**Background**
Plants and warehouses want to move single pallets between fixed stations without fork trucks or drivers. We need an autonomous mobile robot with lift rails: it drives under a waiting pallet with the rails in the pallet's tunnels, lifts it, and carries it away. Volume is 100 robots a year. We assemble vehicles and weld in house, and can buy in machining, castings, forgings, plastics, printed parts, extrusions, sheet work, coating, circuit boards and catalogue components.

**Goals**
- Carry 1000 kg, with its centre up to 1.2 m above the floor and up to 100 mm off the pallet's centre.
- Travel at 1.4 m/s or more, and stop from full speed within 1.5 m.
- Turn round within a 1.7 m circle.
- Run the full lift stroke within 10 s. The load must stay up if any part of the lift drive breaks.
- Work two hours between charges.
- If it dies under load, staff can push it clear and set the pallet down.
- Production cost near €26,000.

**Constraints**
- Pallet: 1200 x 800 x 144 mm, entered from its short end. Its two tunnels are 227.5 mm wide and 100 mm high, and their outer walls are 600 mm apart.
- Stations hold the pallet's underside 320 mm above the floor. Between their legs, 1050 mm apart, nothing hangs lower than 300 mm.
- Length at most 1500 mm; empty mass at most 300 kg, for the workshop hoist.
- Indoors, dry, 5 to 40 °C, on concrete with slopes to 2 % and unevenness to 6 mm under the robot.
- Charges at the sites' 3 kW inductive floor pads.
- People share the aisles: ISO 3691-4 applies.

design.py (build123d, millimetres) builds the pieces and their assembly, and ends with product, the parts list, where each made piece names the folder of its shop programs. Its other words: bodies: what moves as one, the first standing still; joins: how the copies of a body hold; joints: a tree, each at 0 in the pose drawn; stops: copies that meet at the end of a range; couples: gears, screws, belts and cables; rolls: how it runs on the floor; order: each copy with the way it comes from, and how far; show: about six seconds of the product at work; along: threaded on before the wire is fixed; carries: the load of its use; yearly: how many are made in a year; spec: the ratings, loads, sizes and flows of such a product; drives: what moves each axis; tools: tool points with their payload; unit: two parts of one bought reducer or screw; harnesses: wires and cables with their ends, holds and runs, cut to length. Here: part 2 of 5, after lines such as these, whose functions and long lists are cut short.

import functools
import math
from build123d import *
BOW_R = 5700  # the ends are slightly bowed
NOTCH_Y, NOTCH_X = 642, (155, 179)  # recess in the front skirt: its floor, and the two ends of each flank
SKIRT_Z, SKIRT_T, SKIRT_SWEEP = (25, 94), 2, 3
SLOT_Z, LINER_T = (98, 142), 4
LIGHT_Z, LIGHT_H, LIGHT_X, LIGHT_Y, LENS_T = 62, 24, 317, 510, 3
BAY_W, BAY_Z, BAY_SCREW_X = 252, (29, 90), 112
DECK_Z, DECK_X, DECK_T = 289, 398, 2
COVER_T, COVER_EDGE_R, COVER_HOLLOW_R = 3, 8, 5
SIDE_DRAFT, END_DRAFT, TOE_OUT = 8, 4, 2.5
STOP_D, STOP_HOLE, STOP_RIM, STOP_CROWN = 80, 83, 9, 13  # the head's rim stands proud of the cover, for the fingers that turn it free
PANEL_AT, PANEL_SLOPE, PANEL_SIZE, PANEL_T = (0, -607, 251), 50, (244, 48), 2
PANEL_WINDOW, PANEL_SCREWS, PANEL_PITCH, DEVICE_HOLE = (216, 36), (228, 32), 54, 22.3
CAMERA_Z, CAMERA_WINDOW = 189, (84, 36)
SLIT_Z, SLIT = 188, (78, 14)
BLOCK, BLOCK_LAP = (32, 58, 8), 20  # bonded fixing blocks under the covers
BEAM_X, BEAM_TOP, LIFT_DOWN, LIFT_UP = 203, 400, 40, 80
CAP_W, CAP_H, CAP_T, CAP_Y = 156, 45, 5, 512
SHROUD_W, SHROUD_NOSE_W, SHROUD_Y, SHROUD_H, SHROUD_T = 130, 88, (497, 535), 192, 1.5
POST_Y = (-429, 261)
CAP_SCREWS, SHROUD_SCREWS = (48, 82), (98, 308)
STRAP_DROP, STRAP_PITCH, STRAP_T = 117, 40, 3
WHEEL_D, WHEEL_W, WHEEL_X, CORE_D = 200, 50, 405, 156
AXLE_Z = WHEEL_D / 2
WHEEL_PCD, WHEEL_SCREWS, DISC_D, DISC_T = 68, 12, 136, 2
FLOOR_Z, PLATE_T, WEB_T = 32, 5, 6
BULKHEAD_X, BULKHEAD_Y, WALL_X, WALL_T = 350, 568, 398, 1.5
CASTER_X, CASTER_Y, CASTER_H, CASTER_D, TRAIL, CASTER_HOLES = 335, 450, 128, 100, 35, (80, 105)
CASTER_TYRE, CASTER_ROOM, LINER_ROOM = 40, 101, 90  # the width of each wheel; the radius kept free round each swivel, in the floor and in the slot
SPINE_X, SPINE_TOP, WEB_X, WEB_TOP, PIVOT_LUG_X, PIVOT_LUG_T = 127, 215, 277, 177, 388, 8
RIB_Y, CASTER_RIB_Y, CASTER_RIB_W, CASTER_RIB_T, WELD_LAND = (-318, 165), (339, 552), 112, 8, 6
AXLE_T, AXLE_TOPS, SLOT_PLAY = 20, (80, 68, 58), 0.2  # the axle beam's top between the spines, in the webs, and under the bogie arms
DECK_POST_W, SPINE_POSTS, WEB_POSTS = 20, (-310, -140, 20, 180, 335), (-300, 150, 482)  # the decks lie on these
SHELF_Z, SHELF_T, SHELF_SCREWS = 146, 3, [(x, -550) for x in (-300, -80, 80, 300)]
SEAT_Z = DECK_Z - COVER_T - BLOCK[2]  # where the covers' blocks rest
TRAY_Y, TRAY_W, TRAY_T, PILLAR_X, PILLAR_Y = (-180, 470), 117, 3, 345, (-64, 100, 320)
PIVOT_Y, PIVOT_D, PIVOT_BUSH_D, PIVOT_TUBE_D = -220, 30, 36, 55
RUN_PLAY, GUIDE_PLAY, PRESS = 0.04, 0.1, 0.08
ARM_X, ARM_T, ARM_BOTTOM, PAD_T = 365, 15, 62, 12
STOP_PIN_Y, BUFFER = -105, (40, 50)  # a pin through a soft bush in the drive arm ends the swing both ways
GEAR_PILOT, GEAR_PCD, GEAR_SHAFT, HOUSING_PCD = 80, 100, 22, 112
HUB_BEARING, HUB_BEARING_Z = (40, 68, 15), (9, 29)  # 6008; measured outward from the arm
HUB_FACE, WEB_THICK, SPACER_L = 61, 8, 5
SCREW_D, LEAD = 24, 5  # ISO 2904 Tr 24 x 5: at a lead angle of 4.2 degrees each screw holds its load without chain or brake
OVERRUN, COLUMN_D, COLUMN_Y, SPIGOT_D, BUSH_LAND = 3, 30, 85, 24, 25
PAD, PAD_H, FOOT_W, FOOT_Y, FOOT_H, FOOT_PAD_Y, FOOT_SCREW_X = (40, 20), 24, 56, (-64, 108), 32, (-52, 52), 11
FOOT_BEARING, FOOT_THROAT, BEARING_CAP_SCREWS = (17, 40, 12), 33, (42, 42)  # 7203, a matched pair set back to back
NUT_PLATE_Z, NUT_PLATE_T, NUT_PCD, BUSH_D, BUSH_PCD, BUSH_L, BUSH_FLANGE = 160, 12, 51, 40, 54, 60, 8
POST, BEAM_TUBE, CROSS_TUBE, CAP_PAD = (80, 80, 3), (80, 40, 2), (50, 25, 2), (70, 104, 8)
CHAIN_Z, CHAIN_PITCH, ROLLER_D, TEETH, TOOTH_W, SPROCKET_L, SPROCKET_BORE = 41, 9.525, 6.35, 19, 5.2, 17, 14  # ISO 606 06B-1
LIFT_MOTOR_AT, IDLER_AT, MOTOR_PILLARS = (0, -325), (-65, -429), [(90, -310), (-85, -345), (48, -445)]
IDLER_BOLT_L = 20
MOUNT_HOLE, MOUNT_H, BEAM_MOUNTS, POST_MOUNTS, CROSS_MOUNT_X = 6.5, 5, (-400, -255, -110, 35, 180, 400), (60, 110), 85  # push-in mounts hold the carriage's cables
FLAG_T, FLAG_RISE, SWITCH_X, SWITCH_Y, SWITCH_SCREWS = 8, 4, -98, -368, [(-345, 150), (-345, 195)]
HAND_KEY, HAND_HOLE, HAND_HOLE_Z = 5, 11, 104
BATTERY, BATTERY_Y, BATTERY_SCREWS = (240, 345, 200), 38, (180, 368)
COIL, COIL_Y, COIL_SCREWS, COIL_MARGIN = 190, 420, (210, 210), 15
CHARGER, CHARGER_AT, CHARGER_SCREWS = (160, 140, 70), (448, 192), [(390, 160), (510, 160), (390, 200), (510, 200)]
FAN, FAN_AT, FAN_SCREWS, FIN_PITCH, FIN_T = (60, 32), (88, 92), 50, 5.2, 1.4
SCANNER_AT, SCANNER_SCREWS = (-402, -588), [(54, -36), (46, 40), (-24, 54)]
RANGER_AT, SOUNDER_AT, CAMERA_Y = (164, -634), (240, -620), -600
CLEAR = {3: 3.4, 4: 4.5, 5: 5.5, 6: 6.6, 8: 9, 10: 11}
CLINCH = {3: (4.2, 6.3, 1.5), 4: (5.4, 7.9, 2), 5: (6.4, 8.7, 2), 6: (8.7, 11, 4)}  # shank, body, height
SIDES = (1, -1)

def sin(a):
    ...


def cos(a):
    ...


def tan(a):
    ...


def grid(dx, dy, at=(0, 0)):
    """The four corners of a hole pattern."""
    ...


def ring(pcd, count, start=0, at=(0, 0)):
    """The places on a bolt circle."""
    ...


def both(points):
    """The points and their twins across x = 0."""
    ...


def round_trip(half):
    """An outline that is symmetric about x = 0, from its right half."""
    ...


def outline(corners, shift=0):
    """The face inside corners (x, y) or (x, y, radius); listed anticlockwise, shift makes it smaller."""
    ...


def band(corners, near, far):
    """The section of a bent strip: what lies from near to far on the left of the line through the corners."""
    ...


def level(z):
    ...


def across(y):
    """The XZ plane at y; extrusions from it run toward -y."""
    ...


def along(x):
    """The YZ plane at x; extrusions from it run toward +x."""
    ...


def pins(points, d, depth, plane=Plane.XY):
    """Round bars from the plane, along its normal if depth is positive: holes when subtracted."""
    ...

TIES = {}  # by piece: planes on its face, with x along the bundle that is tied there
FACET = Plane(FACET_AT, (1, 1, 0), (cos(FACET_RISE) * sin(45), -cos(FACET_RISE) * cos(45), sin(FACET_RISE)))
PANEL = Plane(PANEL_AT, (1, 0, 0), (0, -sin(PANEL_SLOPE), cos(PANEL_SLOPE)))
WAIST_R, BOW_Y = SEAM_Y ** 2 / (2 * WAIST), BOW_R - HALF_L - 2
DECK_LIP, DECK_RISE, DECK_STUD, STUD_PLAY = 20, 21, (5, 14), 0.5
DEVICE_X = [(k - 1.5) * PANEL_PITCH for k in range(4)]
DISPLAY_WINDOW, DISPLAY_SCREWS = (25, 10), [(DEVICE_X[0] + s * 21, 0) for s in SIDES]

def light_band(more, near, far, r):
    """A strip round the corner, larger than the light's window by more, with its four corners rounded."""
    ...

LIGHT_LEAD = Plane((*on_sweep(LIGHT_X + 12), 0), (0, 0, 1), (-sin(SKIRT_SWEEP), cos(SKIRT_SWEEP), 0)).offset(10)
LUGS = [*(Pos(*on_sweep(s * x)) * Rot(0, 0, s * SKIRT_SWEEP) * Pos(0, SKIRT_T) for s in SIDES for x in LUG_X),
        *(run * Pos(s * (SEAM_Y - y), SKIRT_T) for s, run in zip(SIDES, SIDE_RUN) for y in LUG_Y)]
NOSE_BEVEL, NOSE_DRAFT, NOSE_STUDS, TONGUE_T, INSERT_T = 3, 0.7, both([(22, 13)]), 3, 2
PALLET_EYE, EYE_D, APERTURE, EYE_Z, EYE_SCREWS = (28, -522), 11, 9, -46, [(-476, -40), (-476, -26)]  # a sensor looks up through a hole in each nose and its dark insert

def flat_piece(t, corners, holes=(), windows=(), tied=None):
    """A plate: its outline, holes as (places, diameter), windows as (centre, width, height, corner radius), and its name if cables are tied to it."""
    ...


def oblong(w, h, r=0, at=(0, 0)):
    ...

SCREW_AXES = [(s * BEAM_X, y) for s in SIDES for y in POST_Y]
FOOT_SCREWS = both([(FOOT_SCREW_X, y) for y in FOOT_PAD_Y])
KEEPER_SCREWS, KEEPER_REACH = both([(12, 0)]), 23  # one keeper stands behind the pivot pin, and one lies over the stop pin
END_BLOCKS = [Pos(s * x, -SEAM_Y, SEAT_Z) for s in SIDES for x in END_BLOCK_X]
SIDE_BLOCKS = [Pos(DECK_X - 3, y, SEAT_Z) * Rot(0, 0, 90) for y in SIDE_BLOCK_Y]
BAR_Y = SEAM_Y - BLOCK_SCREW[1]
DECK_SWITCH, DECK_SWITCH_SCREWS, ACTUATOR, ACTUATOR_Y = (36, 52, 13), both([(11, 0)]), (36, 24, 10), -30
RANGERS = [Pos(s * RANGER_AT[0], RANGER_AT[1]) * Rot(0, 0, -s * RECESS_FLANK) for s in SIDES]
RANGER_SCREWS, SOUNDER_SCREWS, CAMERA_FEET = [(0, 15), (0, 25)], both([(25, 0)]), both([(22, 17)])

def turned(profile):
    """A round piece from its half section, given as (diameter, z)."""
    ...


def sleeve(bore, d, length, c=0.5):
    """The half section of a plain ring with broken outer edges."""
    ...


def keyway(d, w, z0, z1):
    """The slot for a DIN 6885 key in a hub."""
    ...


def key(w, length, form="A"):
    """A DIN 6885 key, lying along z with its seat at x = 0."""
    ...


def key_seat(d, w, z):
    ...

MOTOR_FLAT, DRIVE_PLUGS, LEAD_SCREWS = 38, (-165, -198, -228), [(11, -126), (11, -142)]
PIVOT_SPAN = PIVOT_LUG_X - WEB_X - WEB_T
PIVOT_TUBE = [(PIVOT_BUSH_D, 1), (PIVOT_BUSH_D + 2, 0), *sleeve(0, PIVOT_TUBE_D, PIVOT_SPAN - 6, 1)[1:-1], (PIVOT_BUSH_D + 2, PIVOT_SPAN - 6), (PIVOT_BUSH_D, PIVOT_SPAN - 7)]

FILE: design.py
PIVOT_BUSH = [(PIVOT_D + PRESS, -2), (PIVOT_D + 1, -2.5), (46, -2.5), (46, 0), (PIVOT_BUSH_D + PRESS, 0), (PIVOT_BUSH_D + PRESS, 24), (PIVOT_BUSH_D - 1, 25), (PIVOT_D + 1, 25), (PIVOT_D + PRESS, 24.5)]  # its bore closes when pressed in
PIN_D, PIN_L, KEEPER_T, PULLER_THREAD = PIVOT_D - RUN_PLAY, PIVOT_SPAN + WEB_T + PIVOT_LUG_T, 5, 20
PIVOT_PIN = [(0, -10), (PIN_D - 2, -10), (PIN_D, -9), (PIN_D, -KEEPER_T - 0.5), (22, -KEEPER_T - 0.5), (22, 0), (PIN_D, 0), (PIN_D, PIN_L - 1), (PIN_D - 2, PIN_L), (0, PIN_L)]
BEARING_END = HUB_BEARING_Z[1] + HUB_BEARING[2]
CLIP_Z = (HUB_BEARING_Z[0] - 2.65, HUB_BEARING_Z[0])  # groove for DIN 472 68 x 2.5
HUB_HOUSING = [(68, -4), (70, -5), (GEAR_PILOT - 1, -5), (GEAR_PILOT - RUN_PLAY, -4.5), (GEAR_PILOT - RUN_PLAY, 0), (130, 0), (130, 9), (128, 10), (84, 10), (84, BEARING_END + 2), (82, BEARING_END + 3),
               (62, BEARING_END + 3), (62, BEARING_END), (68, BEARING_END), (68, CLIP_Z[1]), (71, CLIP_Z[1]), (71, CLIP_Z[0]), (68, CLIP_Z[0])]
HUB_END = HUB_BEARING_Z[0] - SPACER_L - 10  # a spacer sets the locknut clear of the circlip's lugs
HUB = [(GEAR_SHAFT, HUB_END + 1), (GEAR_SHAFT + 2, HUB_END), (38, HUB_END), (40, HUB_END + 1), (40, HUB_BEARING_Z[0]), (40.01, HUB_BEARING_Z[0] + 1), (40.01, BEARING_END), (48, BEARING_END), (48, HUB_FACE - 12), (84, HUB_FACE - 12), (84, HUB_FACE - 1), (82, HUB_FACE),
       (40 - RUN_PLAY, HUB_FACE), (40 - RUN_PLAY, HUB_FACE + 3), (38, HUB_FACE + 4), (GEAR_SHAFT, HUB_FACE + 4)]
WEB_Z = ARM_X + ARM_T + HUB_FACE - WHEEL_X
RIM_GROOVES, RIM_GROOVE_D = [(8, 17), (33, 42)], CORE_D - 4  # they key the tread
RIM = [(CORE_D, 0), *(p for a, b in RIM_GROOVES for p in ((CORE_D, a), (RIM_GROOVE_D, a), (RIM_GROOVE_D, b), (CORE_D, b))), (CORE_D, WHEEL_W)]
WHEEL_CORE = [(0, WEB_Z + 5), (40, WEB_Z + 5), (40, WEB_Z + 1), (42, WEB_Z), (140, WEB_Z), (140, 1), (142, 0), *RIM, (146, WHEEL_W), (142, WEB_Z + WEB_THICK), (0, WEB_Z + WEB_THICK)]
TREAD = [*sleeve(CORE_D, WHEEL_D, WHEEL_W, 3)[1:-1], *reversed(RIM)]
INNER_SPACER, OUTER_SPACER = (sleeve(bore, d, SPACER_L, 0.3) for bore, d in ((40.2, 48), (61, 67.8)))


def make_pivot_tube():
    return turned(PIVOT_TUBE)


def make_pivot_bush():
    return turned(PIVOT_BUSH)


def make_pivot_pin():
    with BuildPart() as pin:
        add(turned(PIVOT_PIN))
        add(pins([(0, 0)], 8, -PULLER_THREAD, level(PIN_L)), mode=Mode.SUBTRACT)
    return pin.part


def make_keeper_plate():
    return flat_piece(KEEPER_T, oblong(48, 23.6, 3), [(KEEPER_SCREWS, CLEAR[6])])


def make_hub_housing():
    with BuildPart() as housing:
        add(turned(HUB_HOUSING))
        add(pins(ring(HOUSING_PCD, 6), CLEAR[8], 10), mode=Mode.SUBTRACT)
    return housing.part


def make_hub():
    with BuildPart() as hub:
        add(turned(HUB))
        add(pins(ring(WHEEL_PCD, WHEEL_SCREWS), 6, -12, level(HUB_FACE)), mode=Mode.SUBTRACT)
        add(keyway(GEAR_SHAFT, 6, HUB_END, HUB_FACE + 4), mode=Mode.SUBTRACT)
    return hub.part


def make_inner_spacer():
    return turned(INNER_SPACER)


def make_outer_spacer():
    return turned(OUTER_SPACER)


def make_wheel_core():
    with BuildPart() as core:
        add(turned(WHEEL_CORE))
        add(pins(ring(WHEEL_PCD, WHEEL_SCREWS), CLEAR[6], WHEEL_W), mode=Mode.SUBTRACT)
    return core.part


def make_wheel_disc():
    with BuildPart() as disc:
        with BuildSketch():
            Circle(DISC_D / 2)
        extrude(amount=DISC_T)
        add(pins(ring(WHEEL_PCD, WHEEL_SCREWS), CLEAR[6], DISC_T), mode=Mode.SUBTRACT)
    return disc.part


def make_tread():
    return turned(TREAD)


# ---------------------------------------------------------------- lift
FOOT_Z = FLOOR_Z + PAD_H
FOOT_TOP = FOOT_Z + FOOT_H
STOP_SLEEVE_L = NUT_PLATE_Z - BUSH_FLANGE - LIFT_DOWN - OVERRUN - FOOT_TOP
COLUMN_L = STOP_SLEEVE_L + BUSH_L + LIFT_DOWN + LIFT_UP + 2 * OVERRUN
TUBE_TOP = BEAM_TOP - CAP_T - CAP_PAD[2]
POST_Z = NUT_PLATE_Z + NUT_PLATE_T
POST_L, BEAM_TUBE_L, CROSS_TUBE_L = TUBE_TOP - BEAM_TUBE[1] - POST_Z, 968, 2 * BEAM_X - POST[0]
CAP_PAD_Y = (*POST_Y, -50, 430)
NUT_HOLES = [p for k, p in enumerate(ring(NUT_PCD, 8)) if k % 4]  # DIN 69051 form B
NUT_PLATE, NUT_PLATE_BORES, SEAT_BORE = round_trip([(47, -47, 8), (47, 47, 20), (36, COLUMN_Y + 34, 20)]), [(0, 0), (0, COLUMN_Y)], BUSH_D + 0.5
BUSH_HOLES = ring(BUSH_PCD, 4, 45, (0, COLUMN_Y))
COLUMN = [(0, 1 - FOOT_H), (SPIGOT_D - 2, 1 - FOOT_H), (SPIGOT_D - RUN_PLAY, 2 - FOOT_H), (SPIGOT_D - RUN_PLAY, 0), (COLUMN_D - GUIDE_PLAY, 0), (COLUMN_D - GUIDE_PLAY, COLUMN_L - 1), (COLUMN_D - 2, COLUMN_L), (0, COLUMN_L)]
GUIDE_BUSH = [(COLUMN_D, 1 - BUSH_FLANGE), (COLUMN_D + 2, -BUSH_FLANGE), (68, -BUSH_FLANGE), (68, 0), (BUSH_D - RUN_PLAY, 0), (BUSH_D - RUN_PLAY, BUSH_L - BUSH_FLANGE - 1), (BUSH_D - 2, BUSH_L - BUSH_FLANGE),
              (COLUMN_D + 1, BUSH_L - BUSH_FLANGE), (COLUMN_D + 1, BUSH_LAND - BUSH_FLANGE + 1), (COLUMN_D, BUSH_LAND - BUSH_FLANGE)]  # the short land lets the laden carriage flex
STOP_SLEEVE = sleeve(COLUMN_D + 0.2, 40, STOP_SLEEVE_L)
STOP_WASHER = [*sleeve(CLEAR[8], 40, 8)[:-1], (18, 8), (CLEAR[8], 3.5)]
MOTOR_PILLAR = sleeve(8, 24, PAD_H)
COLUMN_THREAD = 20


def make_lift_foot():
    with BuildPart() as foot:
        with BuildSketch():
            add(outline(oblong(FOOT_W, FOOT_Y[1] - FOOT_Y[0], 0, (0, sum(FOOT_Y) / 2))))
        extrude(amount=FOOT_H)
        add(pins([(0, 0)], FOOT_BEARING[1], -2 * FOOT_BEARING[2], level(FOOT_H)), mode=Mode.SUBTRACT)
        for places, d in (([(0, 0)], FOOT_THROAT), ([(0, COLUMN_Y)], SPIGOT_D), (FOOT_SCREWS, 8), (grid(*BEARING_CAP_SCREWS), 5)):
            add(pins(places, d, FOOT_H), mode=Mode.SUBTRACT)
        chamfer([e for e in foot.edges().filter_by(GeomType.CIRCLE).group_by(Axis.Z)[-1] if e.radius > 10], 0.5)
    return foot.part


def make_bearing_cap():
    return flat_piece(PLATE_T, oblong(FOOT_W, FOOT_W, 5), [([(0, 0)], FOOT_THROAT), (grid(*BEARING_CAP_SCREWS), CLEAR[5])])


def make_guide_column():
    with BuildPart() as column:
        add(turned(COLUMN))
        add(pins([(0, 0)], 8, COLUMN_THREAD, level(1 - FOOT_H)) + pins([(0, 0)], 8, -COLUMN_THREAD, level(COLUMN_L)), mode=Mode.SUBTRACT)
    return column.part


def make_guide_bush():
    with BuildPart() as bush:
        add(turned(GUIDE_BUSH))
        add(pins(ring(BUSH_PCD, 4, 45), CLEAR[5], -BUSH_FLANGE), mode=Mode.SUBTRACT)
    return bush.part


def make_stop_sleeve():
    return turned(STOP_SLEEVE)


def make_stop_washer():
    return turned(STOP_WASHER)


def make_motor_pillar():
    return turned(MOTOR_PILLAR)


def make_nut_plate():
    return flat_piece(NUT_PLATE_T, NUT_PLATE, [(NUT_PLATE_BORES, SEAT_BORE), (NUT_HOLES, 6), (BUSH_HOLES, 5)])


def box_tube(size, length):
    w, h, wall = size
    with BuildPart() as tube:
        with BuildSketch():
            RectangleRounded(w, h, 2 * wall)
            RectangleRounded(w - 2 * wall, h - 2 * wall, wall, mode=Mode.SUBTRACT)
        extrude(amount=length)
    return tube.part


def make_post():
    with BuildPart() as tube:
        add(box_tube(POST, POST_L))
        add(pins([(0, z) for z in POST_MOUNTS], MOUNT_HOLE, POST[0], along(-POST[0] / 2)), mode=Mode.SUBTRACT)
    return tube.part


def make_cross_tube():
    with BuildPart() as tube:
        add(box_tube(CROSS_TUBE, CROSS_TUBE_L))
        add(pins([(0, CROSS_TUBE_L / 2 + s * CROSS_MOUNT_X) for s in SIDES], MOUNT_HOLE, CROSS_TUBE[0], along(0)), mode=Mode.SUBTRACT)  # they also vent it for welding
    return tube.part


def make_beam_tube():
    with BuildPart() as tube:
        add(box_tube(BEAM_TUBE, BEAM_TUBE_L))
        add(pins([(0, BEAM_TUBE_L / 2 - y - COLUMN_Y) for y in POST_Y], 20, 60, across(30)), mode=Mode.SUBTRACT)  # for the key to the columns' screws
        add(pins([(z + BEAM_TOP - TUBE_TOP + BEAM_TUBE[1] / 2, BEAM_TUBE_L / 2 + s * y) for y, z in EYE_SCREWS for s in SIDES], CLEAR[3], BEAM_TUBE[0], along(-BEAM_TUBE[0] / 2)), mode=Mode.SUBTRACT)
        add(pins([(0, BEAM_TUBE_L / 2 - y) for y in BEAM_MOUNTS], MOUNT_HOLE, BEAM_TUBE[0], along(-BEAM_TUBE[0] / 2)), mode=Mode.SUBTRACT)
    return tube.part


def make_cap_pad():
    return flat_piece(CAP_PAD[2], oblong(*CAP_PAD[:2], 5), [(grid(*CAP_SCREWS), 6)], [((0, 0), 34, 56, 10)])


def make_switch_flag():
    return flat_piece(FLAG_T, oblong(30, 16))


def make_motor_plate():
    (mx, my), (ix, iy) = LIFT_MOTOR_AT, IDLER_AT
    corners = [(108, my + 36, 8), (-45, my + 36, 8), (-103, my, 8), (-103, iy - 36, 20), (66, iy - 36, 8), (108, my - 10, 20)]
    slots = [(p, CLEAR[8], 17, 4.4) for p in MOTOR_PILLARS] + [(IDLER_AT, CLEAR[10], 31, 5.4)]  # motor and idler slide to tension the chain
    return flat_piece(WEB_T, corners, [([LIFT_MOTOR_AT], 40.5), (ring(70, 4, 45, LIFT_MOTOR_AT), CLEAR[5])], slots, "Motor plate")


SWITCH_Z = (POST_Z + FLAG_RISE - LIFT_DOWN, POST_Z + FLAG_RISE + FLAG_T + LIFT_UP)


def make_switch_bracket():
    with BuildPart() as bracket:
        with BuildSketch(level(SWITCH_Z[0] - 14)):
            add(band([(0, 36), (0, 0, 2 * SHELF_T), (44, 0)], 0, SHELF_T))
        extrude(amount=SWITCH_Z[1] - SWITCH_Z[0] + 28)
        with BuildSketch(Plane.XZ):  # each switch is set in its slot
            with Locations(*((SPINE_X + SWITCH_X, z) for z in SWITCH_Z)):
                SlotCenterToCenter(2 * OVERRUN, 12.5, rotation=90)
        extrude(amount=-SHELF_T, mode=Mode.SUBTRACT)
        add(pins([(y - SWITCH_Y, z) for y, z in SWITCH_SCREWS], CLEAR[5], SHELF_T, Plane.YZ), mode=Mode.SUBTRACT)
    return bracket.part


# ---------------------------------------------------------------- electrical plates, boards and brackets
TRAY_Z, SHELF_TOP, BATTERY_TOP = WEB_TOP + TRAY_T, SHELF_Z + SHELF_T, FLOOR_Z + BATTERY[2]
BOARD, BOARD_T, BOARD_HOLES, BOARD_RISE = (84, 110), 1.6, grid(74, 100), 9
POWER_BOARD_AT, LIGHT_BOARD_AT, WIRE_PADS = (322, -100), (-322, -110), [(-21, 46), (-1, 46)]
LOOM_REST, WIRE_HOLE = (352, -210), 5
# Units on the two plates: their places, and their screws
POWER_UNITS = {"Contactor": ([(311, 0)], both([(26, 0)])), "Servo drive": ([(298, 92 + 116 * k) for k in range(3)], [(0, -50), (0, 50)]), "Converter": ([(298, 426)], [(0, -36), (0, 36)])}
SIGNAL_UNITS = {"Safety controller": ([(-298, 40)], [(0, -55), (0, 55)]), "Computer": ([(-331, 215)], [(30, -70), (30, 70)]), "Ethernet switch": ([(-292, 408)], [(0, -53), (0, 53)])}
BAY_DEPTH, BAY_X, ISOLATOR_X, SOCKET_X, RESCUE_X = 32, 98, -60, 15, 62
BAY_MID, SOCKET_SCREWS, CUP_DEPTH, CUP_FLOOR = sum(BAY_Z) / 2, [(-9.5, 12), (9.5, -12)], 26, 5
ISOLATOR, ISOLATOR_RISE, ISOLATOR_SCREWS, ISOLATOR_STUDS = (46, 50), 6.5, both([(28, 0)]), both([(13, 0)])


def unit_screws(units):
    return [(x + u, y + v) for places, screws in units.values() for x, y in places for u, v in screws]


def board_posts(at):
    return [(at[0] + x, at[1] + y) for x, y in BOARD_HOLES]


def tray(name, s, units, board_at):
    x0, x1, post = WEB_X, WEB_X + TRAY_W, WEB_POSTS[1]
    corners = oblong(TRAY_W, TRAY_Y[1] - TRAY_Y[0], 6, ((x0 + x1) / 2, sum(TRAY_Y) / 2))
    corners += [(x0, post + 15), (x0 + WEB_T + 1, post + 15, 1), (x0 + WEB_T + 1, post - 15, 1), (x0, post - 15)]  # round a deck post
    corners[2:2] = [(x1, -45, 4), (ARM_X - 5, -45, 6), (ARM_X - 5, 45, 6), (x1, 45, 4)]  # the hub rises into this
    if units is POWER_UNITS:  # a tongue carries the motor loom over the bogie
        x, y = LOOM_REST[0] - 13, LOOM_REST[1] - 14
        corners[1:2] = [(x, TRAY_Y[0], 6), (x, y, 6), (x1, y, 6)]
    holes = [([(s * PILLAR_X, y) for y in PILLAR_Y], CLEAR[5]), (unit_screws(units), CLINCH[4][0]), (board_posts(board_at), 4.2)]
    return flat_piece(TRAY_T, [(s * p[0], *p[1:]) for p in corners], holes, tied=name if name in TIES else None)


def make_power_plate():
    return tray("Power plate", 1, POWER_UNITS, POWER_BOARD_AT)


def make_signal_plate():
    return tray("Signal plate", -1, SIGNAL_UNITS, LIGHT_BOARD_AT)


def make_power_board():
    return flat_piece(BOARD_T, oblong(*BOARD, 3), [(BOARD_HOLES, 3.2), (WIRE_PADS, WIRE_HOLE)])


def make_light_board():
    return flat_piece(BOARD_T, oblong(*BOARD, 3), [(BOARD_HOLES, 3.2)])


def make_service_bracket():
    r = 2 * SKIRT_T
    with BuildPart() as bracket:
        with BuildSketch():
            add(band(round_trip([(BAY_W / 2 + 22, 0), (BAY_X, 0, r), (BAY_X, BAY_DEPTH, r - SKIRT_T)]), 0, -SKIRT_T))
        extrude(amount=26, both=True)
        with BuildSketch(Plane.XZ):  # the isolator's neck drops into this slot, and two screws through its flange take the handle's torque
            with Locations((ISOLATOR_X, ISOLATOR_RISE + 15)):
                SlotCenterToCenter(30, DEVICE_HOLE, rotation=90)
        extrude(amount=-50, mode=Mode.SUBTRACT)
        add(pins([(ISOLATOR_X + x, ISOLATOR_RISE) for x, _ in ISOLATOR_SCREWS], CLEAR[4], -50, Plane.XZ), mode=Mode.SUBTRACT)
        for places, d in (([(RESCUE_X, 0)], DEVICE_HOLE), ([(SOCKET_X, 0)], 24), ([(SOCKET_X + x, z) for x, z in SOCKET_SCREWS], CLEAR[3]), (both([(BAY_SCREW_X, 0)]), CLINCH[5][0])):
            add(pins(places, d, -50, Plane.XZ), mode=Mode.SUBTRACT)
    return bracket.part


CAMERA_SCREWS = both([(22.5, CAMERA_Z - SHELF_TOP)])


def make_camera_bracket():
    with BuildPart() as bracket:
        with BuildSketch(along(0)):
            add(band([(0, 52), (0, 0, 2 * SKIRT_T), (25, 0)], 0, SKIRT_T))
        extrude(amount=30, both=True)
        add(pins(CAMERA_FEET, CLEAR[4], SKIRT_T) + pins(CAMERA_SCREWS, CLEAR[3], -SKIRT_T, Plane.XZ), mode=Mode.SUBTRACT)
    return bracket.part


def make_camera_window():
    return flat_piece(INSERT_T, oblong(CAMERA_WINDOW[0] + 20, CAMERA_WINDOW[1] + 16, 8))


def make_slit_window():
    return flat_piece(INSERT_T, oblong(SLIT[0] - 0.4, SLIT[1] - 0.4, 4.8))  # black, and clear to infrared


def make_stop_cup():
    d, shelf = STOP_HOLE, FACET.offset(-COVER_T).location.inverse() * level(SHELF_TOP).location
    with BuildPart() as cup:
        with BuildSketch(along(0)):  # the leg takes a blow on the button down to the shelf
            add(outline([(-30, -CUP_DEPTH), (-30, -3), (-50, -3), (-100, -18), (-100, -CUP_DEPTH)]))
        extrude(amount=18, both=True)
        split(bisect_by=Plane(shelf), keep=Keep.TOP)
        add(pins([(0, 0)], d + 2, -CUP_DEPTH), mode=Mode.SUBTRACT)
        add(turned([(DEVICE_HOLE + 0.2, -CUP_DEPTH), (d + 5, -CUP_DEPTH), (d + 5, -4), (d + 10, -1.5), (d + 10, 0), (d, 0), (d, CUP_FLOOR - CUP_DEPTH, 3), (DEVICE_HOLE + 0.2, CUP_FLOOR - CUP_DEPTH)]))
    return cup.part


# ---------------------------------------------------------------- bought parts
HEADS = {"ISO4762": {3: 5.5, 4: 7, 5: 8.5, 6: 10, 8: 13, 10: 16}, "ISO7380": {3: 5.7, 4: 7.6, 5: 9.5, 6: 10.5, 8: 14}}
KEY_SIZE = {3: 2, 4: 2.5, 5: 3, 6: 4, 8: 5, 10: 6}


def hexagon(flats, height, z=0):
    return Solid.extrude(Pos(0, 0, z) * outline(ring(flats / cos(30), 6)), (0, 0, height))


@functools.cache
def screw(name):
    kind, size = name.split()
    m, length = map(int, size[1:].split("x"))
    shank = [(0, -length), (m - 0.9, -length), (m, 0.45 - length)]
    d = HEADS.get(kind, {}).get(m)
    head = {"ISO4762": lambda: [(m, 0), (d, 0), (d, 0.9 * m), (0.9 * d, m), (0, m)], "ISO7380": lambda: [(m, 0), (d, 0), (d, 0.08 * m), (0.8 * d, 0.34 * m), (0.5 * d, 0.55 * m), (0, 0.55 * m)],
            "ISO10642": lambda: [(m, -0.62 * m), (2.24 * m, 0), (0, 0)]}.get(kind, lambda: [(m, 0), (0, 0)])()
    with BuildPart() as piece:
        add(turned(shank + head))
        if kind == "ISO4017":
            add(hexagon(1.6 * m, 0.64 * m))
        else:
            add(hexagon(KEY_SIZE[m], -0.4 * m, head[-1][1]), mode=Mode.SUBTRACT)
    return piece.part


def solid_of(*parts, less=()):
    with BuildPart() as piece:
        add(list(parts))
        if less:
            add(list(less), mode=Mode.SUBTRACT)
    return piece.part


def rod(d, z0, z1, at=(0, 0)):
    return pins([at], d, z1 - z0, level(z0))[0]


def slab(w, h, z0, z1, r=2, at=(0, 0)):
    return Solid.extrude(Pos(0, 0, z0) * outline(oblong(w, h, r, at)), (0, 0, z1 - z0))


def octagon(size, corner, z0, z1):
    a, b = size / 2, size / 2 - corner
    return Solid.extrude(Pos(0, 0, z0) * outline(round_trip([(b, -a), (a, -b), (a, b), (b, a)])), (0, 0, z1 - z0))


def nut(m):
    flats, height = {3: (5.5, 2.4), 5: (8, 4.7), 6: (10, 5.2), 8: (13, 6.8), 10: (16, 8.4), 12: (18, 6)}[m]
    return solid_of(hexagon(flats, height), less=[rod(m, 0, height)])


def terminal_nut(m):
    """Its insulating cap covers the live stud and the ring under it."""
    return solid_of(nut(m), turned([(m, 4.5), (2.8 * m, 4.5), (2.8 * m, 12, 3), (0, 12), (0, 10), (m, 10)]))


def clinch_nut(m):
    shank, d, height = CLINCH[m]
    return turned([(m, -0.9), (shank, -0.9), (shank, 0), (d, 0), (d, height), (m, height)])


def bearing_ring(size, outer):
    bore, d, w = size
    between = bore + 0.32 * (d - bore)
    return turned(sleeve(between + 0.1, d, w) if outer else [(bore, 0.6), (bore + 1.2, 0), (between, 0), (between, w), (bore + 1.2, w), (bore, w - 0.6)])


def locknut(m, d, w):
    """DIN 981; it bears at z = 0."""
    return solid_of(turned([(m, -w), (d, -w), (d, -2), (d - 0.45 * (d - m), 0), (m, 0)]), less=[Rot(0, 0, 90 * k) * slab(5, 5, -w, 0, 0, (d / 2, 0)) for k in range(4)])


def circlip():
    lugs = [(30, s * 10) for s in SIDES]
    return solid_of(solid_of(rod(71, -2.5, 0), less=[rod(61, -3, 0), slab(20, 16, -3, 0, 0, (33, 0))]), *pins(lugs, 7.6, -2.5), less=pins(lugs, 3, -2.5))


GEAR_KEY, LIFT_KEY = key_seat(GEAR_SHAFT, 6, 14), key_seat(SPROCKET_BORE, 5, CHAIN_Z + 6)
MOTOR_TAIL, LIFT_PLUGS = SPINE_X + PLATE_T + 5 - ARM_X - ARM_T, (-160, -192)


def drive_motor():
    """Gearbox, motor, and brake and encoder housing; z = 0 is the arm's outer face."""
    return unit("Drive motor", rod(GEAR_PILOT - 0.03, -ARM_T, 4 - ARM_T), octagon(90, 5, -25, -ARM_T), rod(82, -82, -25), octagon(80, 18, -94, -82), octagon(2 * MOTOR_FLAT, 17, -180, -94), octagon(80, 18, -215, -180), octagon(72, 15, MOTOR_TAIL, -215),
                less=[*pins(ring(GEAR_PCD, 4, 45), CLEAR[6], -10, level(-ARM_T)), *pins(LEAD_SCREWS, 4, 8, along(-MOTOR_FLAT)), rod(30.1, -40, 0), rod(50.1, -40, -30)])


def drive_shaft():
    return solid_of(turned([(0, -39.98), (50, -39.98), (50, -30.02), (30, -30.02), (30, -8), (GEAR_SHAFT - 0.02, -8), (GEAR_SHAFT - 0.02, 30), (GEAR_SHAFT - 2, 31), (0, 31)]), less=[GEAR_KEY * key(6, 28)])


def caster_plate():
    return solid_of(slab(108, 134, CASTER_H - 6, CASTER_H, 10), rod(84, CASTER_H - 14, CASTER_H - 6), less=[*pins(grid(*CASTER_HOLES), CLEAR[10], -6, level(CASTER_H)), rod(50.1, 0, CASTER_H - 3)])


def caster_fork():
    axle, half = [(TRAIL, CASTER_D / 2)], 8 + CASTER_TYRE
    leg = Solid.extrude(along(-6) * outline([(-30, 104), (TRAIL - 16, 32, 10), (TRAIL + 20, 32, 10), (40, 104)]), (12, 0, 0))
    return solid_of(rod(50, 110, CASTER_H - 3.1), rod(88, 104, CASTER_H - 14.05), leg, *pins(axle, 15, 2 * half, along(-half)), *(p for x in (-half, half - 3) for p in pins(axle, 24, 3, along(x))))


def caster_wheel():
    half = 8 + CASTER_TYRE
    return turned([(15.1, 6.2), (30, 6.2), (32, 8), (CASTER_D, 8, 3), (CASTER_D, half, 3), (80, half), (76, half - 3.1), (15.1, half - 3.1)])


def buffer():
    return turned(sleeve(*BUFFER, ARM_T))


SPROCKET_Z = (CHAIN_Z - TOOTH_W / 2, CHAIN_Z - TOOTH_W / 2 + SPROCKET_L)
PITCH_R = CHAIN_PITCH / 2 / sin(180 / TEETH)
LOCKNUT_Z, SET_SCREW_Z = FOOT_TOP - 2 * FOOT_BEARING[2], CHAIN_Z + 9.5


def lead_screw():
    top, d = NUT_PLATE_Z + LIFT_UP + 50, SPROCKET_BORE - 0.02
    return solid_of(turned([(0, SPROCKET_Z[0]), (d - 1, SPROCKET_Z[0]), (d, SPROCKET_Z[0] + 0.5), (d, SPROCKET_Z[1]), (17, SPROCKET_Z[1]), (17, FOOT_TOP), (SCREW_D - 1, FOOT_TOP), (SCREW_D, FOOT_TOP + 0.5), (SCREW_D, top - 1), (SCREW_D - 2, top), (0, top)]), less=[LIFT_KEY * key(5, 16, "B")])


def lead_nut():
    return solid_of(turned([(SCREW_D + 0.1, -10), (62, -10), (62, 0), (40, 0), (40, 39), (38, 40), (SCREW_D + 0.1, 40)]), less=[*pins(NUT_HOLES, CLEAR[6], -10), *(slab(20, 70, -10, 0, 0, (s * 34, 0)) for s in SIDES)])


@functools.cache
def sprocket_rim():
    tip, z = 2 * PITCH_R + 5, SPROCKET_Z[0]
    gap = outline([(PITCH_R - ROLLER_D / 2 / sin(30) - 0.2, 0, ROLLER_D / 2 + 0.1), (PITCH_R + 5, -11.5 * tan(30)), (PITCH_R + 5, 11.5 * tan(30))])
    return solid_of(rod(tip, z, z + TOOTH_W), less=[Solid.extrude(Rot(0, 0, 360 * k / TEETH) * gap, (0, 0, 60)) for k in range(TEETH)])


def sprocket():
    return solid_of(sprocket_rim(), rod(32, *SPROCKET_Z), less=[rod(SPROCKET_BORE, *SPROCKET_Z), keyway(SPROCKET_BORE, 5, *SPROCKET_Z), *pins([(0, SET_SCREW_Z)], 5, -17, Plane.YZ)])


def idler_sprocket():
    return solid_of(sprocket_rim(), rod(40, CHAIN_Z - 4, CHAIN_Z + 5), less=[rod(20.1, 0, 60)])


def idler_axle():
    return turned([(10, CHAIN_Z - 6), (24, CHAIN_Z - 6), (24, CHAIN_Z - 4.1), (20, CHAIN_Z - 4.1), (20, CHAIN_Z + 5.1), (26, CHAIN_Z + 5.1), (26, FOOT_Z), (10, FOOT_Z)])


def idler_bolt():
    """DIN 6921 M10: its flange bridges the slot."""
    shank = [(0, -IDLER_BOLT_L), (9, -IDLER_BOLT_L), (10, 0.5 - IDLER_BOLT_L), (10, 0)]
    return solid_of(turned(shank + [(22.3, 0), (22.3, 1.5), (15, 3.2), (0, 3.2)]), hexagon(15, 9.2))


# The chain's wheels, anticlockwise; -1 where it runs on the chain's back
CHAIN_WHEELS = [(SCREW_AXES[0], 1), (SCREW_AXES[1], 1), (SCREW_AXES[3], 1), (SCREW_AXES[2], 1), (IDLER_AT, 1), (LIFT_MOTOR_AT, -1)]


def chain_line(shift=0):
    spans = []
    for (a, u), (b, v) in zip(CHAIN_WHEELS, CHAIN_WHEELS[1:] + CHAIN_WHEELS[:1]):
        run = Vector(b) - Vector(a)
        heading = run.normalized().rotate(Axis.Z, math.degrees(math.asin((u - v) * PITCH_R / run.length)))
        out = Vector(heading.Y, -heading.X)
        spans.append((Vector(a) + out * (u * PITCH_R + shift), Vector(b) + out * (v * PITCH_R + shift), heading))
    return [edge for (a, b, heading), following in zip(spans, spans[1:] + spans[:1]) for edge in (Edge.make_line(a, b), Edge.make_tangent_arc(b, heading, following[0]))]


def chain():
    """Two bands of straight side plates, with the rollers of the free spans."""
    plates = Face(Wire(chain_line(4.1)), [Wire(chain_line(-4.1))]).fix()
    rollers = [tuple(span @ ((k + 2.2) * CHAIN_PITCH / span.length))[:2] for span in chain_line()[::2] for k in range(int(span.length / CHAIN_PITCH - 3.4))]
    return solid_of(*(Solid.extrude(Pos(0, 0, s * 2.7) * plates, (0, 0, s * 2.8)) for s in SIDES), *pins(rollers, ROLLER_D, 6, level(-3)))


MOTOR_PLATE_TOP = FOOT_Z + WEB_T
ROTOR, LIFT_TAIL = Pos(0, 0, MOTOR_PLATE_TOP + 32) * Rot(90, 0, 0), 207


def lift_motor():
    z = MOTOR_PLATE_TOP
    return unit("Lift motor", rod(40, z - 3, z), slab(66, 66, z, z + 64, 5), *(ROTOR * part for part in (rod(56, 30, 58), octagon(60, 9, 58, 177), octagon(54, 9, 177, LIFT_TAIL))),
                less=[*pins(ring(70, 4, 45), 5, 12, level(z)), rod(20.1, 0, z + 42), ROTOR * rod(10.1, 0, LIFT_TAIL), ROTOR * rod(16.1, 0, 20)])


def lift_rotor():
    """The motor's shaft, from its pinion to the hexagon socket in its tail."""
    return solid_of(turned([(0, 10.1), (16, 10.1), (16, 19.9), (10, 19.9), (10, LIFT_TAIL), (0, LIFT_TAIL)]), less=[hexagon(HAND_KEY, -8, LIFT_TAIL)])


def lift_shaft():
    d = SPROCKET_BORE - 0.02
    return solid_of(turned([(0, SPROCKET_Z[0]), (d - 1, SPROCKET_Z[0]), (d, SPROCKET_Z[0] + 0.5), (d, SPROCKET_Z[1]), (20, SPROCKET_Z[1]), (20, MOTOR_PLATE_TOP + 41.9), (0, MOTOR_PLATE_TOP + 41.9)]), less=[LIFT_KEY * key(5, 16, "B")])


# Sockets of bought units: plug, place on the unit's face, the way out, the way along the pins
X, Y, Z = Vector(1, 0, 0), Vector(0, 1, 0), Vector(0, 0, 1)

SOCKETS = {
    "Drive motor": {"motor": ("MR60", (-MOTOR_FLAT, 0, DRIVE_PLUGS[0]), -X, Z), "encoder": ("Micro-Fit 2x4", (-40, 0, DRIVE_PLUGS[1]), -X, Z), "safety": ("Micro-Fit 2x5", (-36, 0, DRIVE_PLUGS[2]), -X, Z)},
    "Lift motor": {"motor": ("MR60", (30, LIFT_PLUGS[0], MOTOR_PLATE_TOP + 42), X, Y), "encoder": ("Micro-Fit 2x4", (27, LIFT_PLUGS[1], MOTOR_PLATE_TOP + 34), X, Y),
                   "brake": ("Micro-Fit 2x1", (27, LIFT_PLUGS[1] + 8, MOTOR_PLATE_TOP + 20), X, Y)},
    "Servo drive": {"motor": ("MR60", (20, -12, 20), X, Y), "feedback": ("Micro-Fit 2x4", (20, 33, 50), X, Y), "supply": ("XT60", (20, 10, 47), X, Y),
                    "control": ("Micro-Fit 2x9", (20, 2, 72), X, Y), "limits": ("Micro-Fit 2x3", (20, 33, 72), X, Y)},
    "Deck switch": {"plug": ("M8 4", (-DECK_SWITCH[0] / 2, 0, -7), -X, Y)},
    "End switch": {"plug": ("M8 3", (0, 0, -14), -Z, X)}, "Contactor": {"plug": ("JST XH 4", (0, 20, 40), Y, X)}, "Sounder": {"plug": ("JST PH 2", (0, 18.5, 12), Y, X)},
    "Pallet sensor": {"plug": ("JST XH 3", (0, PALLET_EYE[1] + 14, EYE_Z), -Z, X)}, "Rescue socket": {"plug": ("Micro-Fit 2x3", (0, 0, -26), -Z, X)},
    "Converter": {"in": ("XT30", (20, 0, 47), X, Y), "out": ("Mini-Fit 2x1", (20, 0, 72), X, Y)},
    "Safety controller": {"front": ("Micro-Fit 2x12", (-20, -18, 70), -X, Y), "rear": ("Micro-Fit 2x8", (-20, 26, 70), -X, Y),
                          "drives": ("Micro-Fit 2x7", (-20, -18, 42), -X, Y), "motors": ("Micro-Fit 2x10", (-20, 26, 42), -X, Y)},
    "Computer": {"usb": ("USB-A", (-22, -65, 20), -Y, X), "lan": ("RJ45", (-28, 65, 20), Y, X), "supply": ("Micro-Fit 2x2", (10, -30, 40), Z, X)},
    "Ethernet switch": {**{f"p{k + 1}": ("RJ45", (-14, 18 * k - 36, 20), -X, Y) for k in range(5)}, "supply": ("pluggable 3.81 2", (-14, 0, 70), -X, Y)},
    "Wireless client": {"lan": ("RJ45", (45, -22, 12), X, Y), "supply": ("pluggable 3.81 2", (45, -22, 34), X, Y)},
    "Scanner": {"system": ("M12 8", (44, 14, 36), X, Z), "lan": ("M12 4", (44, -14, 16), X, Z)},
    "Camera": {"usb": ("USB-C", (-50, -12, CAMERA_Z - SHELF_TOP), -X, Z)},
    "Range sensor": {"plug": ("JST XH 3", (0, 8, 50), Y, Z)},
    "Battery": {"can": ("M12 8", (-70, -BATTERY[1] / 2, 130), -Y, X), "charge": ("SB50", (-55, BATTERY[1] / 2, 60), Y, X)},
    "Charge rectifier": {"can": ("M12 5", (-45, 0, CHARGER[2]), Z, X), "fan": ("JST XH 3", (-60, -55, CHARGER[2]), Z, X)},
    "Display": {"plug": ("JST XH 4", (0, 0, -16), -Z, X)},
    "Power button": {"plug": ("JST XH 5", (0, 0, -26), -Z, X)}, "Key switch": {"plug": ("JST XH 2", (0, 0, -26), -Z, X)}, "Reset button": {"plug": ("JST PH 2", (0, 0, -26), -Z, X)},
    "Stop button": {"plug": ("Micro-Fit 2x2", (0, 0, -CUP_DEPTH - 22), -Z, X)},
    "Light strip": {"plug": ("JST PH 3", LIGHT_LEAD.offset(4).origin, LIGHT_LEAD.z_dir, Z)},
    "Service socket": {"lan": ("RJ45", (0, 0, -28), -Z, X)},
}
# The makers' pin lists, from pin 1 onward; a drive's control socket has each line twice, in and out. SCREEN is bonded to the unit's case
ENCODER_PINS = "5V 0V A/CLOCK AN/CLOCKN B/DATA BN/DATAN SCREEN"
PIN_LISTS = {("Servo drive", "control"): "24L GND HALT STO_A STO_B STO_0V CANH CANL SCREEN " * 2, ("Servo drive", "feedback"): ENCODER_PINS, ("Servo drive", "limits"): "24L GND LIMIT " * 2,
             ("Drive motor", "encoder"): ENCODER_PINS, ("Lift motor", "encoder"): ENCODER_PINS, ("Drive motor", "safety"): "CHECK_5V CHECK_0V CHECK_A CHECK_AN CHECK_B CHECK_BN BRAKE BRAKE_RETURN SCREEN",
             ("End switch", "plug"): "24L - GND LIMIT",  # IEC 60947-5-2, three poles: 1, 3 and 4
             ("Battery", "can"): "WAKE WAKE_0V - CANH CANL", ("Charge rectifier", "can"): "- - - CANH CANL"}  # CiA 303-1
PLUGS = {"MR60": (21, 9), "XT60": (16, 8.6), "XT30": (10.6, 5.6), "RJ45": (13.8, 13.2), "USB-A": (13, 6), "USB-C": (9, 3.5), "SB50": (36, 16.4), "Mini-Fit 2x1": (10, 5.8), "pluggable 3.81 2": (9, 11.4),
         **{f"JST PH {n}": (2 * n + 2.2, 4.8) for n in (2, 3)}, **{f"Micro-Fit 2x{n}": (3 * n + 1.2, 7.2) for n in range(1, 13)}, **{f"JST XH {n}": (2.5 * n + 2.6, 6) for n in (2, 3, 4, 5)}}
MOUTH = 2.5  # a socket's mouth, down to its contact insert


def mouth(plug, at, out, row):
    return Plane(Vector(at) + out * (2 if plug in PLUGS else 10), row, out)


def unit(name, *parts, less=()):
    """A bought unit with its sockets."""
    collars, hollows = [], []
    for socket in SOCKETS[name].values():
        w, h = PLUGS.get(socket[0], (0, 0))
        collars.append(mouth(*socket) * (slab(w + 2, h + 2, -3, 0, 0) if w else rod(12, -11, 0)))
        hollows.append(mouth(*socket) * (slab(w, h, -MOUTH, 0, 0) if w else rod(9, -MOUTH, 0)))
    return solid_of(*parts, *collars, less=[*hollows, *less])


def module(name, w, length, height, fins=0):
    """An upright module on a mounting flange, with cooling fins on its back."""
    screws = {**POWER_UNITS, **SIGNAL_UNITS}[name][1]
    return unit(name, slab(w, length, 0, height), slab(w - 14, 2 * screws[1][1] + 12, 0, 3), less=[*pins(screws, CLEAR[4], 3), *(slab(16, 5, 5, height, 0, (-w / 2, 9 * (k - (fins - 1) / 2))) for k in range(fins))])


def computer():
    return unit("Computer", slab(92, 130, 0, 40, 4), slab(24, 152, 0, 3, 2, (30, 0)), less=[*pins(SIGNAL_UNITS["Computer"][1], CLEAR[4], 3), *(slab(4, 82, 33, 40, 0, (9 * k - 36, 25)) for k in range(9))])


CONTACTOR_STUDS, BATTERY_STUDS, FUSE_AT, FUSE_STUDS, FUSE_SCREWS = both([(10, 0)]), [(-70, 20), (30, -140)], (-70, -110), [(0, 18), (0, -18)], both([(20, 0)])
RING_T = 1  # a ring terminal under its nut
CHARGE_FUSE, BATTERY_TIES, BRIDGE_H = Plane((40, BATTERY[1] / 2, 60), Z, Y), [(-40, 140), (30, 140)], 5


def contactor():
    return unit("Contactor", rod(42, 0, 50), slab(64, 16, 0, 3, 6), *pins(CONTACTOR_STUDS, 5, 10, level(50)), less=pins(POWER_UNITS["Contactor"][1], CLEAR[4], 3))


def battery():
    w, length, h = BATTERY
    return unit("Battery", slab(w, length, 0, h, 8), slab(w - 20, BATTERY_SCREWS[1] + 20, 0, 3, 5), *pins(BATTERY_STUDS, 18, 12, level(h)), *pins(BATTERY_STUDS, 6, 22, level(h)), *(slab(110, 14, h, h + 24, 3, (0, y)) for y in (70, 150)),
                *(across(-length / 2) * slab(6, 14, 0, BRIDGE_H, 0, at) for at in BATTERY_TIES),
                less=[*pins(grid(*BATTERY_SCREWS), CLEAR[6], 3), slab(90, 120, h, h + 17, 0, (0, 110)), *pins([(FUSE_AT[0] + x, FUSE_AT[1]) for x, _ in FUSE_SCREWS], 4, -10, level(h)),
                      *pins(FUSE_SCREWS, 4, -10, CHARGE_FUSE), *(across(-length / 2) * slab(6, 8, 0, BRIDGE_H - 2, 0, at) for at in BATTERY_TIES)])


def fuse_holder():
    return solid_of(slab(26, 54, 0, 12, 3), slab(52, 14, 0, 3, 5), slab(14, 16, 12, 20), *pins(FUSE_STUDS, 5, 22), less=pins(FUSE_SCREWS, CLEAR[4], 3))


COIL_GLAND = (-50, -10)


def receiver_coil():
    return solid_of(slab(COIL, COIL, -12, 12, 12), slab(COIL + 34, COIL + 34, 0, 4, 8), rod(20, 12, 26, COIL_GLAND), less=pins(grid(*COIL_SCREWS), CLEAR[5], 4))


RECTIFIER_HOLES = [(CHARGER_AT[0] - y, z - CHARGER_AT[1]) for y, z in CHARGER_SCREWS]
FAN_SEAT, FAN_HOLES = Plane((-CHARGER[0] / 2, FAN_AT[1] - CHARGER_AT[1], SPINE_X - FAN_AT[0]), Z, -X), grid(FAN_SCREWS, FAN_SCREWS)


def charge_rectifier():
    """The electronics stand on a finned tunnel, which ends at the fan."""
    length, size = CHARGER[0], FAN[0]
    gaps = [FAN_SEAT * slab(FIN_PITCH - FIN_T, size - (6 if abs(k) < 4 else 20), -length, 0, 0, (k * FIN_PITCH, 0)) for k in range(-5, 6)]
    return unit("Charge rectifier", slab(*CHARGER[:2], 0, CHARGER[2], 8), FAN_SEAT * slab(size, size + 8, -length, 0, 2, (0, 4)),
                less=[*pins(RECTIFIER_HOLES, 5, 12), *pins(FAN_HOLES, 4, -12, FAN_SEAT), *gaps])


def fan():
    size, depth = FAN
    frame = solid_of(slab(size, size, 0, depth, 4), less=[rod(size - 3, 0, depth), *pins(FAN_HOLES, CLEAR[4], depth)])
    return solid_of(frame, rod(26, 4, depth), *(Rot(0, 0, 72 * k) * Pos(20, 0, depth / 2 + 2) * Rot(35, 0, 0) * slab(17.6, 1, -9, 9, 0) for k in range(5)))


def scanner():
    """Hung head down: z = 0 is the shelf's top, and the beam turns 29 below it."""
    foot = Solid.extrude(outline([(10, -36, 4), (44, -43, 4), (61, -43, 5), (61, 43, 5), (-10, 61, 5), (-32, 61, 5), (-32, 10, 4)]), (0, 0, 3))
    return unit("Scanner", turned([(0, -47), (68, -47), (72, -45), (72, -41), (62, -40), (70, -12), (72, -12), (72, 0), (77, 0), (77, 50), (0, 50)]), slab(44, 58, 0, 50, 3, (22, 0)), foot, less=pins(SCANNER_SCREWS, CLEAR[4], 3))


def camera():
    z = CAMERA_Z - SHELF_TOP
    return unit("Camera", Plane.XZ * slab(100, 54, 0, 29, 10, (0, z - 3)), less=[*pins(CAMERA_SCREWS, 3, 8, Plane.XZ), *(p for x, d in ((-24, 16), (0, 11), (24, 16)) for p in pins([(x, z)], d, 3, across(-26)))])


def range_sensor():
    return unit("Range sensor", slab(18, 16, 0, 78), slab(12, 32, 0, 3, 3, (0, 15)), less=[*pins(RANGER_SCREWS, CLEAR[4], 3), *pins([(0, 30), (0, 50)], 9, 2, across(-6))])


def light_strip():
    return unit("Light strip", light_band(-6, 7.5, 10, 1), LIGHT_LEAD * slab(10.2, 6.8, -1, 4, 0))


def sounder():
    return unit("Sounder", rod(38, 0, 24), slab(62, 12, 0, 3, 5), less=[rod(7, 18, 24), *pins(SOUNDER_SCREWS, CLEAR[4], 3)])


def wireless_client():
    aerial = turned([(0, 44), (10, 44), (10, 60), (7, 100, 3), (0, 100)])
    return unit("Wireless client", slab(90, 32, 0, 46, 3, (0, -18)), slab(58, 30, 0, 3, 3, (0, 9)), *(Pos(s * 30, -16) * aerial for s in SIDES), less=pins(CAMERA_FEET, CLEAR[4], 3))


DISPLAY_HOLES = [(x - DEVICE_X[0], y) for x, y in DISPLAY_SCREWS]


def display():
    return unit("Display", slab(50, 20, -16, 0), slab(DISPLAY_WINDOW[0] - 0.4, DISPLAY_WINDOW[1] - 0.4, 0, PANEL_T, 1), less=pins(DISPLAY_HOLES, 3, -9))


def panel_device(name, head, *more, less=()):
    """A 22 mm device; z = 0 is the back of its plate."""
    return unit(name, turned([(0, -26), (22, -26), (22, PANEL_T), *((p[0], p[1] + PANEL_T, *p[2:]) for p in head)]), *more, less=less)


def ring_nut():
    return solid_of(hexagon(26, -4), less=[rod(22, -4, 0)])


def switch_keys():
    """The key in the lock, and its spare hanging from the ring."""
    bow = outline([(-3.5, 0), (3.5, 0), (3.5, 13), (9, 15, 2), (9, 31, 5), (-9, 31, 5), (-9, 15, 2), (-3.5, 13)])
    spare = outline(round_trip([(2.5, -48, 1), (3, -25), (9, -23, 2), (9, -6, 5)]))
    hanging = Pos(0, 0, 28) * Rot(72 - PANEL_SLOPE, 0, 0)
    return solid_of(Solid.extrude(along(-1) * bow, (2, 0, 0)), hanging * Pos(0, -5, -0.6) * turned(sleeve(11, 14, 1.2, 0.3)), hanging * Solid.extrude(Pos(0, -3, -1) * spare, (0, 0, 2)))


def stop_button():
    """z = 0 is the inside of the cover."""
    floor, rim = CUP_FLOOR - CUP_DEPTH, COVER_T + STOP_RIM
    with BuildPart() as dome:
        with BuildSketch(Plane.XZ):
            with BuildLine():
                Polyline((0, rim + STOP_CROWN), (0, -CUP_DEPTH - 22), (11, -CUP_DEPTH - 22), (11, floor), (20, floor), (20, -8), (STOP_D / 2, -8), (STOP_D / 2, rim))
                TangentArc((0, rim + STOP_CROWN), (STOP_D / 2, rim), tangent=(1, 0))
            make_face()
        revolve(axis=Axis.Z)
    return unit("Stop button", dome.part)


def isolator():
    """z = 0 is the back of the bracket."""
    d, length = ISOLATOR
    return solid_of(turned([(0, -length), (d, -length), (d, 0), (22, 0), (22, SKIRT_T + 1), (44, SKIRT_T + 1), (42, 10), (0, 10)]), Rot(0, 0, 20) * slab(40, 10, 10, 24, 4),
                    slab(68, 24, -8, 0, 8), *pins(ISOLATOR_STUDS, 8, -10, level(-length)), less=pins(ISOLATOR_SCREWS, 4, -8))


def service_socket():
    """An RJ45 coupler in a D-size flange."""
    return unit("Service socket", rod(23.5, -28, SKIRT_T), slab(26, 31, SKIRT_T, SKIRT_T + 2, 3), less=[slab(12, 10, -10, 5, 0), *pins(SOCKET_SCREWS, CLEAR[3], 5)])


def thumb_screw():
    return solid_of(turned([(0, -8), (5, -8), (5, 0), (19, 0), (19, 2), (15, 5), (0, 5)]), less=[hexagon(4, -3, 5)])


def pillar():
    high = WEB_TOP - FLOOR_Z
    return solid_of(hexagon(10, high), rod(5, -PLATE_T, 0), less=[rod(5, high - 14, high)])


def tie_mount():
    return solid_of(slab(14, 14, 0, MOUNT_H), turned([(0, -8), (4, -8), (MOUNT_HOLE + 0.8, -3.1), (MOUNT_HOLE, -3.1), (MOUNT_HOLE, 0), (0, 0)]), less=[slab(6, 14, 1.5, MOUNT_H - 1.5, 0)])


def deck_stud():
    d, length = DECK_STUD
    return turned([(0, -length), (d - 2, -length), (d, 1 - length), (d, -1), (d + 3, -1), (d + 3, 0), (0, 0)])


def deck_switch():
    """It hangs under the rear deck bar, whose underside is z = 0, and reaches out beneath the deck's coded magnet."""
    w, length, h = DECK_SWITCH
    return unit("Deck switch", slab(w, length, -h, 0, 3, (0, 10 - length / 2)), less=pins(DECK_SWITCH_SCREWS, CLEAR[4], -h))


EYE_W = BEAM_TUBE[0] - 2 * BEAM_TUBE[2] - 2 * PALLET_EYE[0]


def pallet_sensor():
    """It stands out of the beam tube's end, against the inner wall; z = 0 is the face that bears the pallet."""
    top = EYE_Z + 26
    return unit("Pallet sensor", slab(EYE_W, 60, EYE_Z, top, 2, (0, PALLET_EYE[1] + 24)), less=[*pins(EYE_SCREWS, 3, EYE_W, along(-EYE_W / 2)), rod(8, top - 1, top, (0, PALLET_EYE[1]))])


# ---------------------------------------------------------------- where the copies go
HERE, HALF_TURN, OVER = Location(), Rot(0, 0, 180), Rot(180, 0, 0)
ENDS = [HERE, HALF_TURN]


def each(*sets):
    """Every product of one place from each set."""
    places = [HERE]
    for more in sets:
        places = [a * b for a in places for b in (more if isinstance(more, list) else [more])]
    return places


def spots(points, z=0, under=False):
    return [Pos(x, y, z) * (OVER if under else HERE) for x, y in points]


def up(*heights):
    return [Pos(0, 0, z) for z in heights]


def outward(x, y, z):
    """On both sides, with z pointing outward."""
    return [Plane((s * x, y, z), (0, s, 0), (s, 0, 0)).location for s in SIDES]


def upright(x, t, y=0, z=0):
    """A lengthwise plate on both sides."""
    return [along(face).location * Pos(y, z) for face in (x, -x - t)]


HUBS = outward(ARM_X + ARM_T, 0, AXLE_Z)
WHEELS = outward(WHEEL_X, 0, AXLE_Z)
MOTORS = [hub * turn for hub, turn in zip(HUBS, ENDS)]
PIVOT_TUBES = outward(WEB_X + WEB_T + 3, PIVOT_Y, AXLE_Z)
KEEPERS = [outward(WEB_X - KEEPER_T, y, z)[k] * Rot(0, 0, turn) for k in range(2) for y, z, turn in ((PIVOT_Y + KEEPER_REACH, AXLE_Z, 90), (STOP_PIN_Y, AXLE_Z + KEEPER_REACH, 0))]
CASTERS = spots([(s * CASTER_X, y) for y in (-CASTER_Y, CASTER_Y) for s in SIDES])
LIFTS = spots(SCREW_AXES)
COLUMNS = each(LIFTS, Pos(0, COLUMN_Y))
SPROCKETS = LIFTS + spots([LIFT_MOTOR_AT])
BEAMS = spots(both([(BEAM_X, 0)]), BEAM_TOP)
NOSES = each(BEAMS, ENDS, Pos(0, -CAP_Y))
SHROUD_NOSES = each(BEAMS, ENDS, across(-SHROUD_Y[1]).location * Pos(0, -STRAP_DROP))
LIGHTS = each(ENDS, up(LIGHT_Z), [HERE, Rot(0, 180, 0)])
SKIRT_LUGS = each(ENDS, LUGS, up(FLOOR_Z))
BLOCKS = each(ENDS, END_BLOCKS + SIDE_BLOCKS)
# Two more blocks inside each end cover stand on the shelf with their magnets
REST_Z = SHELF_TOP + BLOCK[2] + COVER_T - DECK_T
REST_R = BOW_R - COVER_T / cos(END_DRAFT) - (REST_Z - SLOT_Z[1]) * tan(END_DRAFT) - BLOCK[0] / 2 - 0.1
COVER_FEET = each(ENDS, Pos(0, BOW_Y), [Rot(0, 0, a) for a in (-2.9, 3.2)], Pos(0, -REST_R, REST_Z) * Rot(0, 0, 90) * OVER * Pos(0, BLOCK_LAP - BLOCK[1] / 2))
STOPS = each(ENDS, FACET.offset(-COVER_T).location)
DEVICES = each(PANEL.location, spots([(x, 0) for x in DEVICE_X]))
BAY = across(SKIRT_T - NOTCH_Y).location * Pos(0, BAY_MID)
BAY_UNITS = each(BAY, spots([(ISOLATOR_X, ISOLATOR_RISE), (SOCKET_X, 0), (RESCUE_X, 0)], -BAY_DEPTH - SKIRT_T))
SCANNERS = each(ENDS, Pos(*SCANNER_AT, SHELF_TOP))
CAMERA = Pos(0, CAMERA_Y, SHELF_TOP)
RECTIFIER = Plane((SPINE_X, *CHARGER_AT), -Y, -X).location
SENSOR_FEET = (each(SCANNERS, spots(SCANNER_SCREWS)) + each(HALF_TURN * CAMERA, spots(CAMERA_FEET)) + each(RANGERS, spots(RANGER_SCREWS, SHELF_TOP))
               + each(Pos(SOUNDER_AT), spots(SOUNDER_SCREWS, SHELF_TOP)) + each(CAMERA, spots(CAMERA_FEET)))
SWITCHES = each(across(SWITCH_Y).location, spots([(SWITCH_X, z) for z in SWITCH_Z]))
FUSES = each(Pos(0, BATTERY_Y, FLOOR_Z), [Pos(*FUSE_AT, BATTERY[2]), CHARGE_FUSE.location])
UNIT_SCREWS = unit_screws({**POWER_UNITS, **SIGNAL_UNITS})
BOARD_POSTS = board_posts(POWER_BOARD_AT) + board_posts(LIGHT_BOARD_AT)

PLACES = {
    "Base plate": up(FLOOR_Z - PLATE_T),
    "Spine": upright(SPINE_X, PLATE_T),
    "Axle beam": [across(PIVOT_Y + AXLE_T / 2).location],
    "Bulkhead": each(ENDS, Pos(0, -BULKHEAD_Y)),
    "Side web": upright(WEB_X, WEB_T),
    "Pivot lug": upright(PIVOT_LUG_X, PIVOT_LUG_T),
    "Front rib": each(Pos(0, RIB_Y[0] + PLATE_T / 2), ENDS, across(PLATE_T / 2).location),
    "Rear rib": each(Pos(0, RIB_Y[1] + PLATE_T / 2), ENDS, across(PLATE_T / 2).location),
    "Caster rib": [across(y + CASTER_RIB_T).location * Pos(s * x, (FLOOR_Z + CASTER_H) / 2) for x, y in zip((WEB_X + CASTER_RIB_W / 2, BULKHEAD_X - CASTER_RIB_W / 2), CASTER_RIB_Y) for s in SIDES],
    "Caster bridge": each(CASTERS[2], up(CASTER_H)) + each(CASTERS[3], up(CASTER_H + PAD_T), Rot(0, 180, 0)),
    "Lift pad": each(LIFTS, spots([(0, y) for y in FOOT_PAD_Y], FLOOR_Z)),
    "Deck bar": spots([(0, -s * BAR_Y) for s in SIDES], SEAT_Z - PLATE_T),
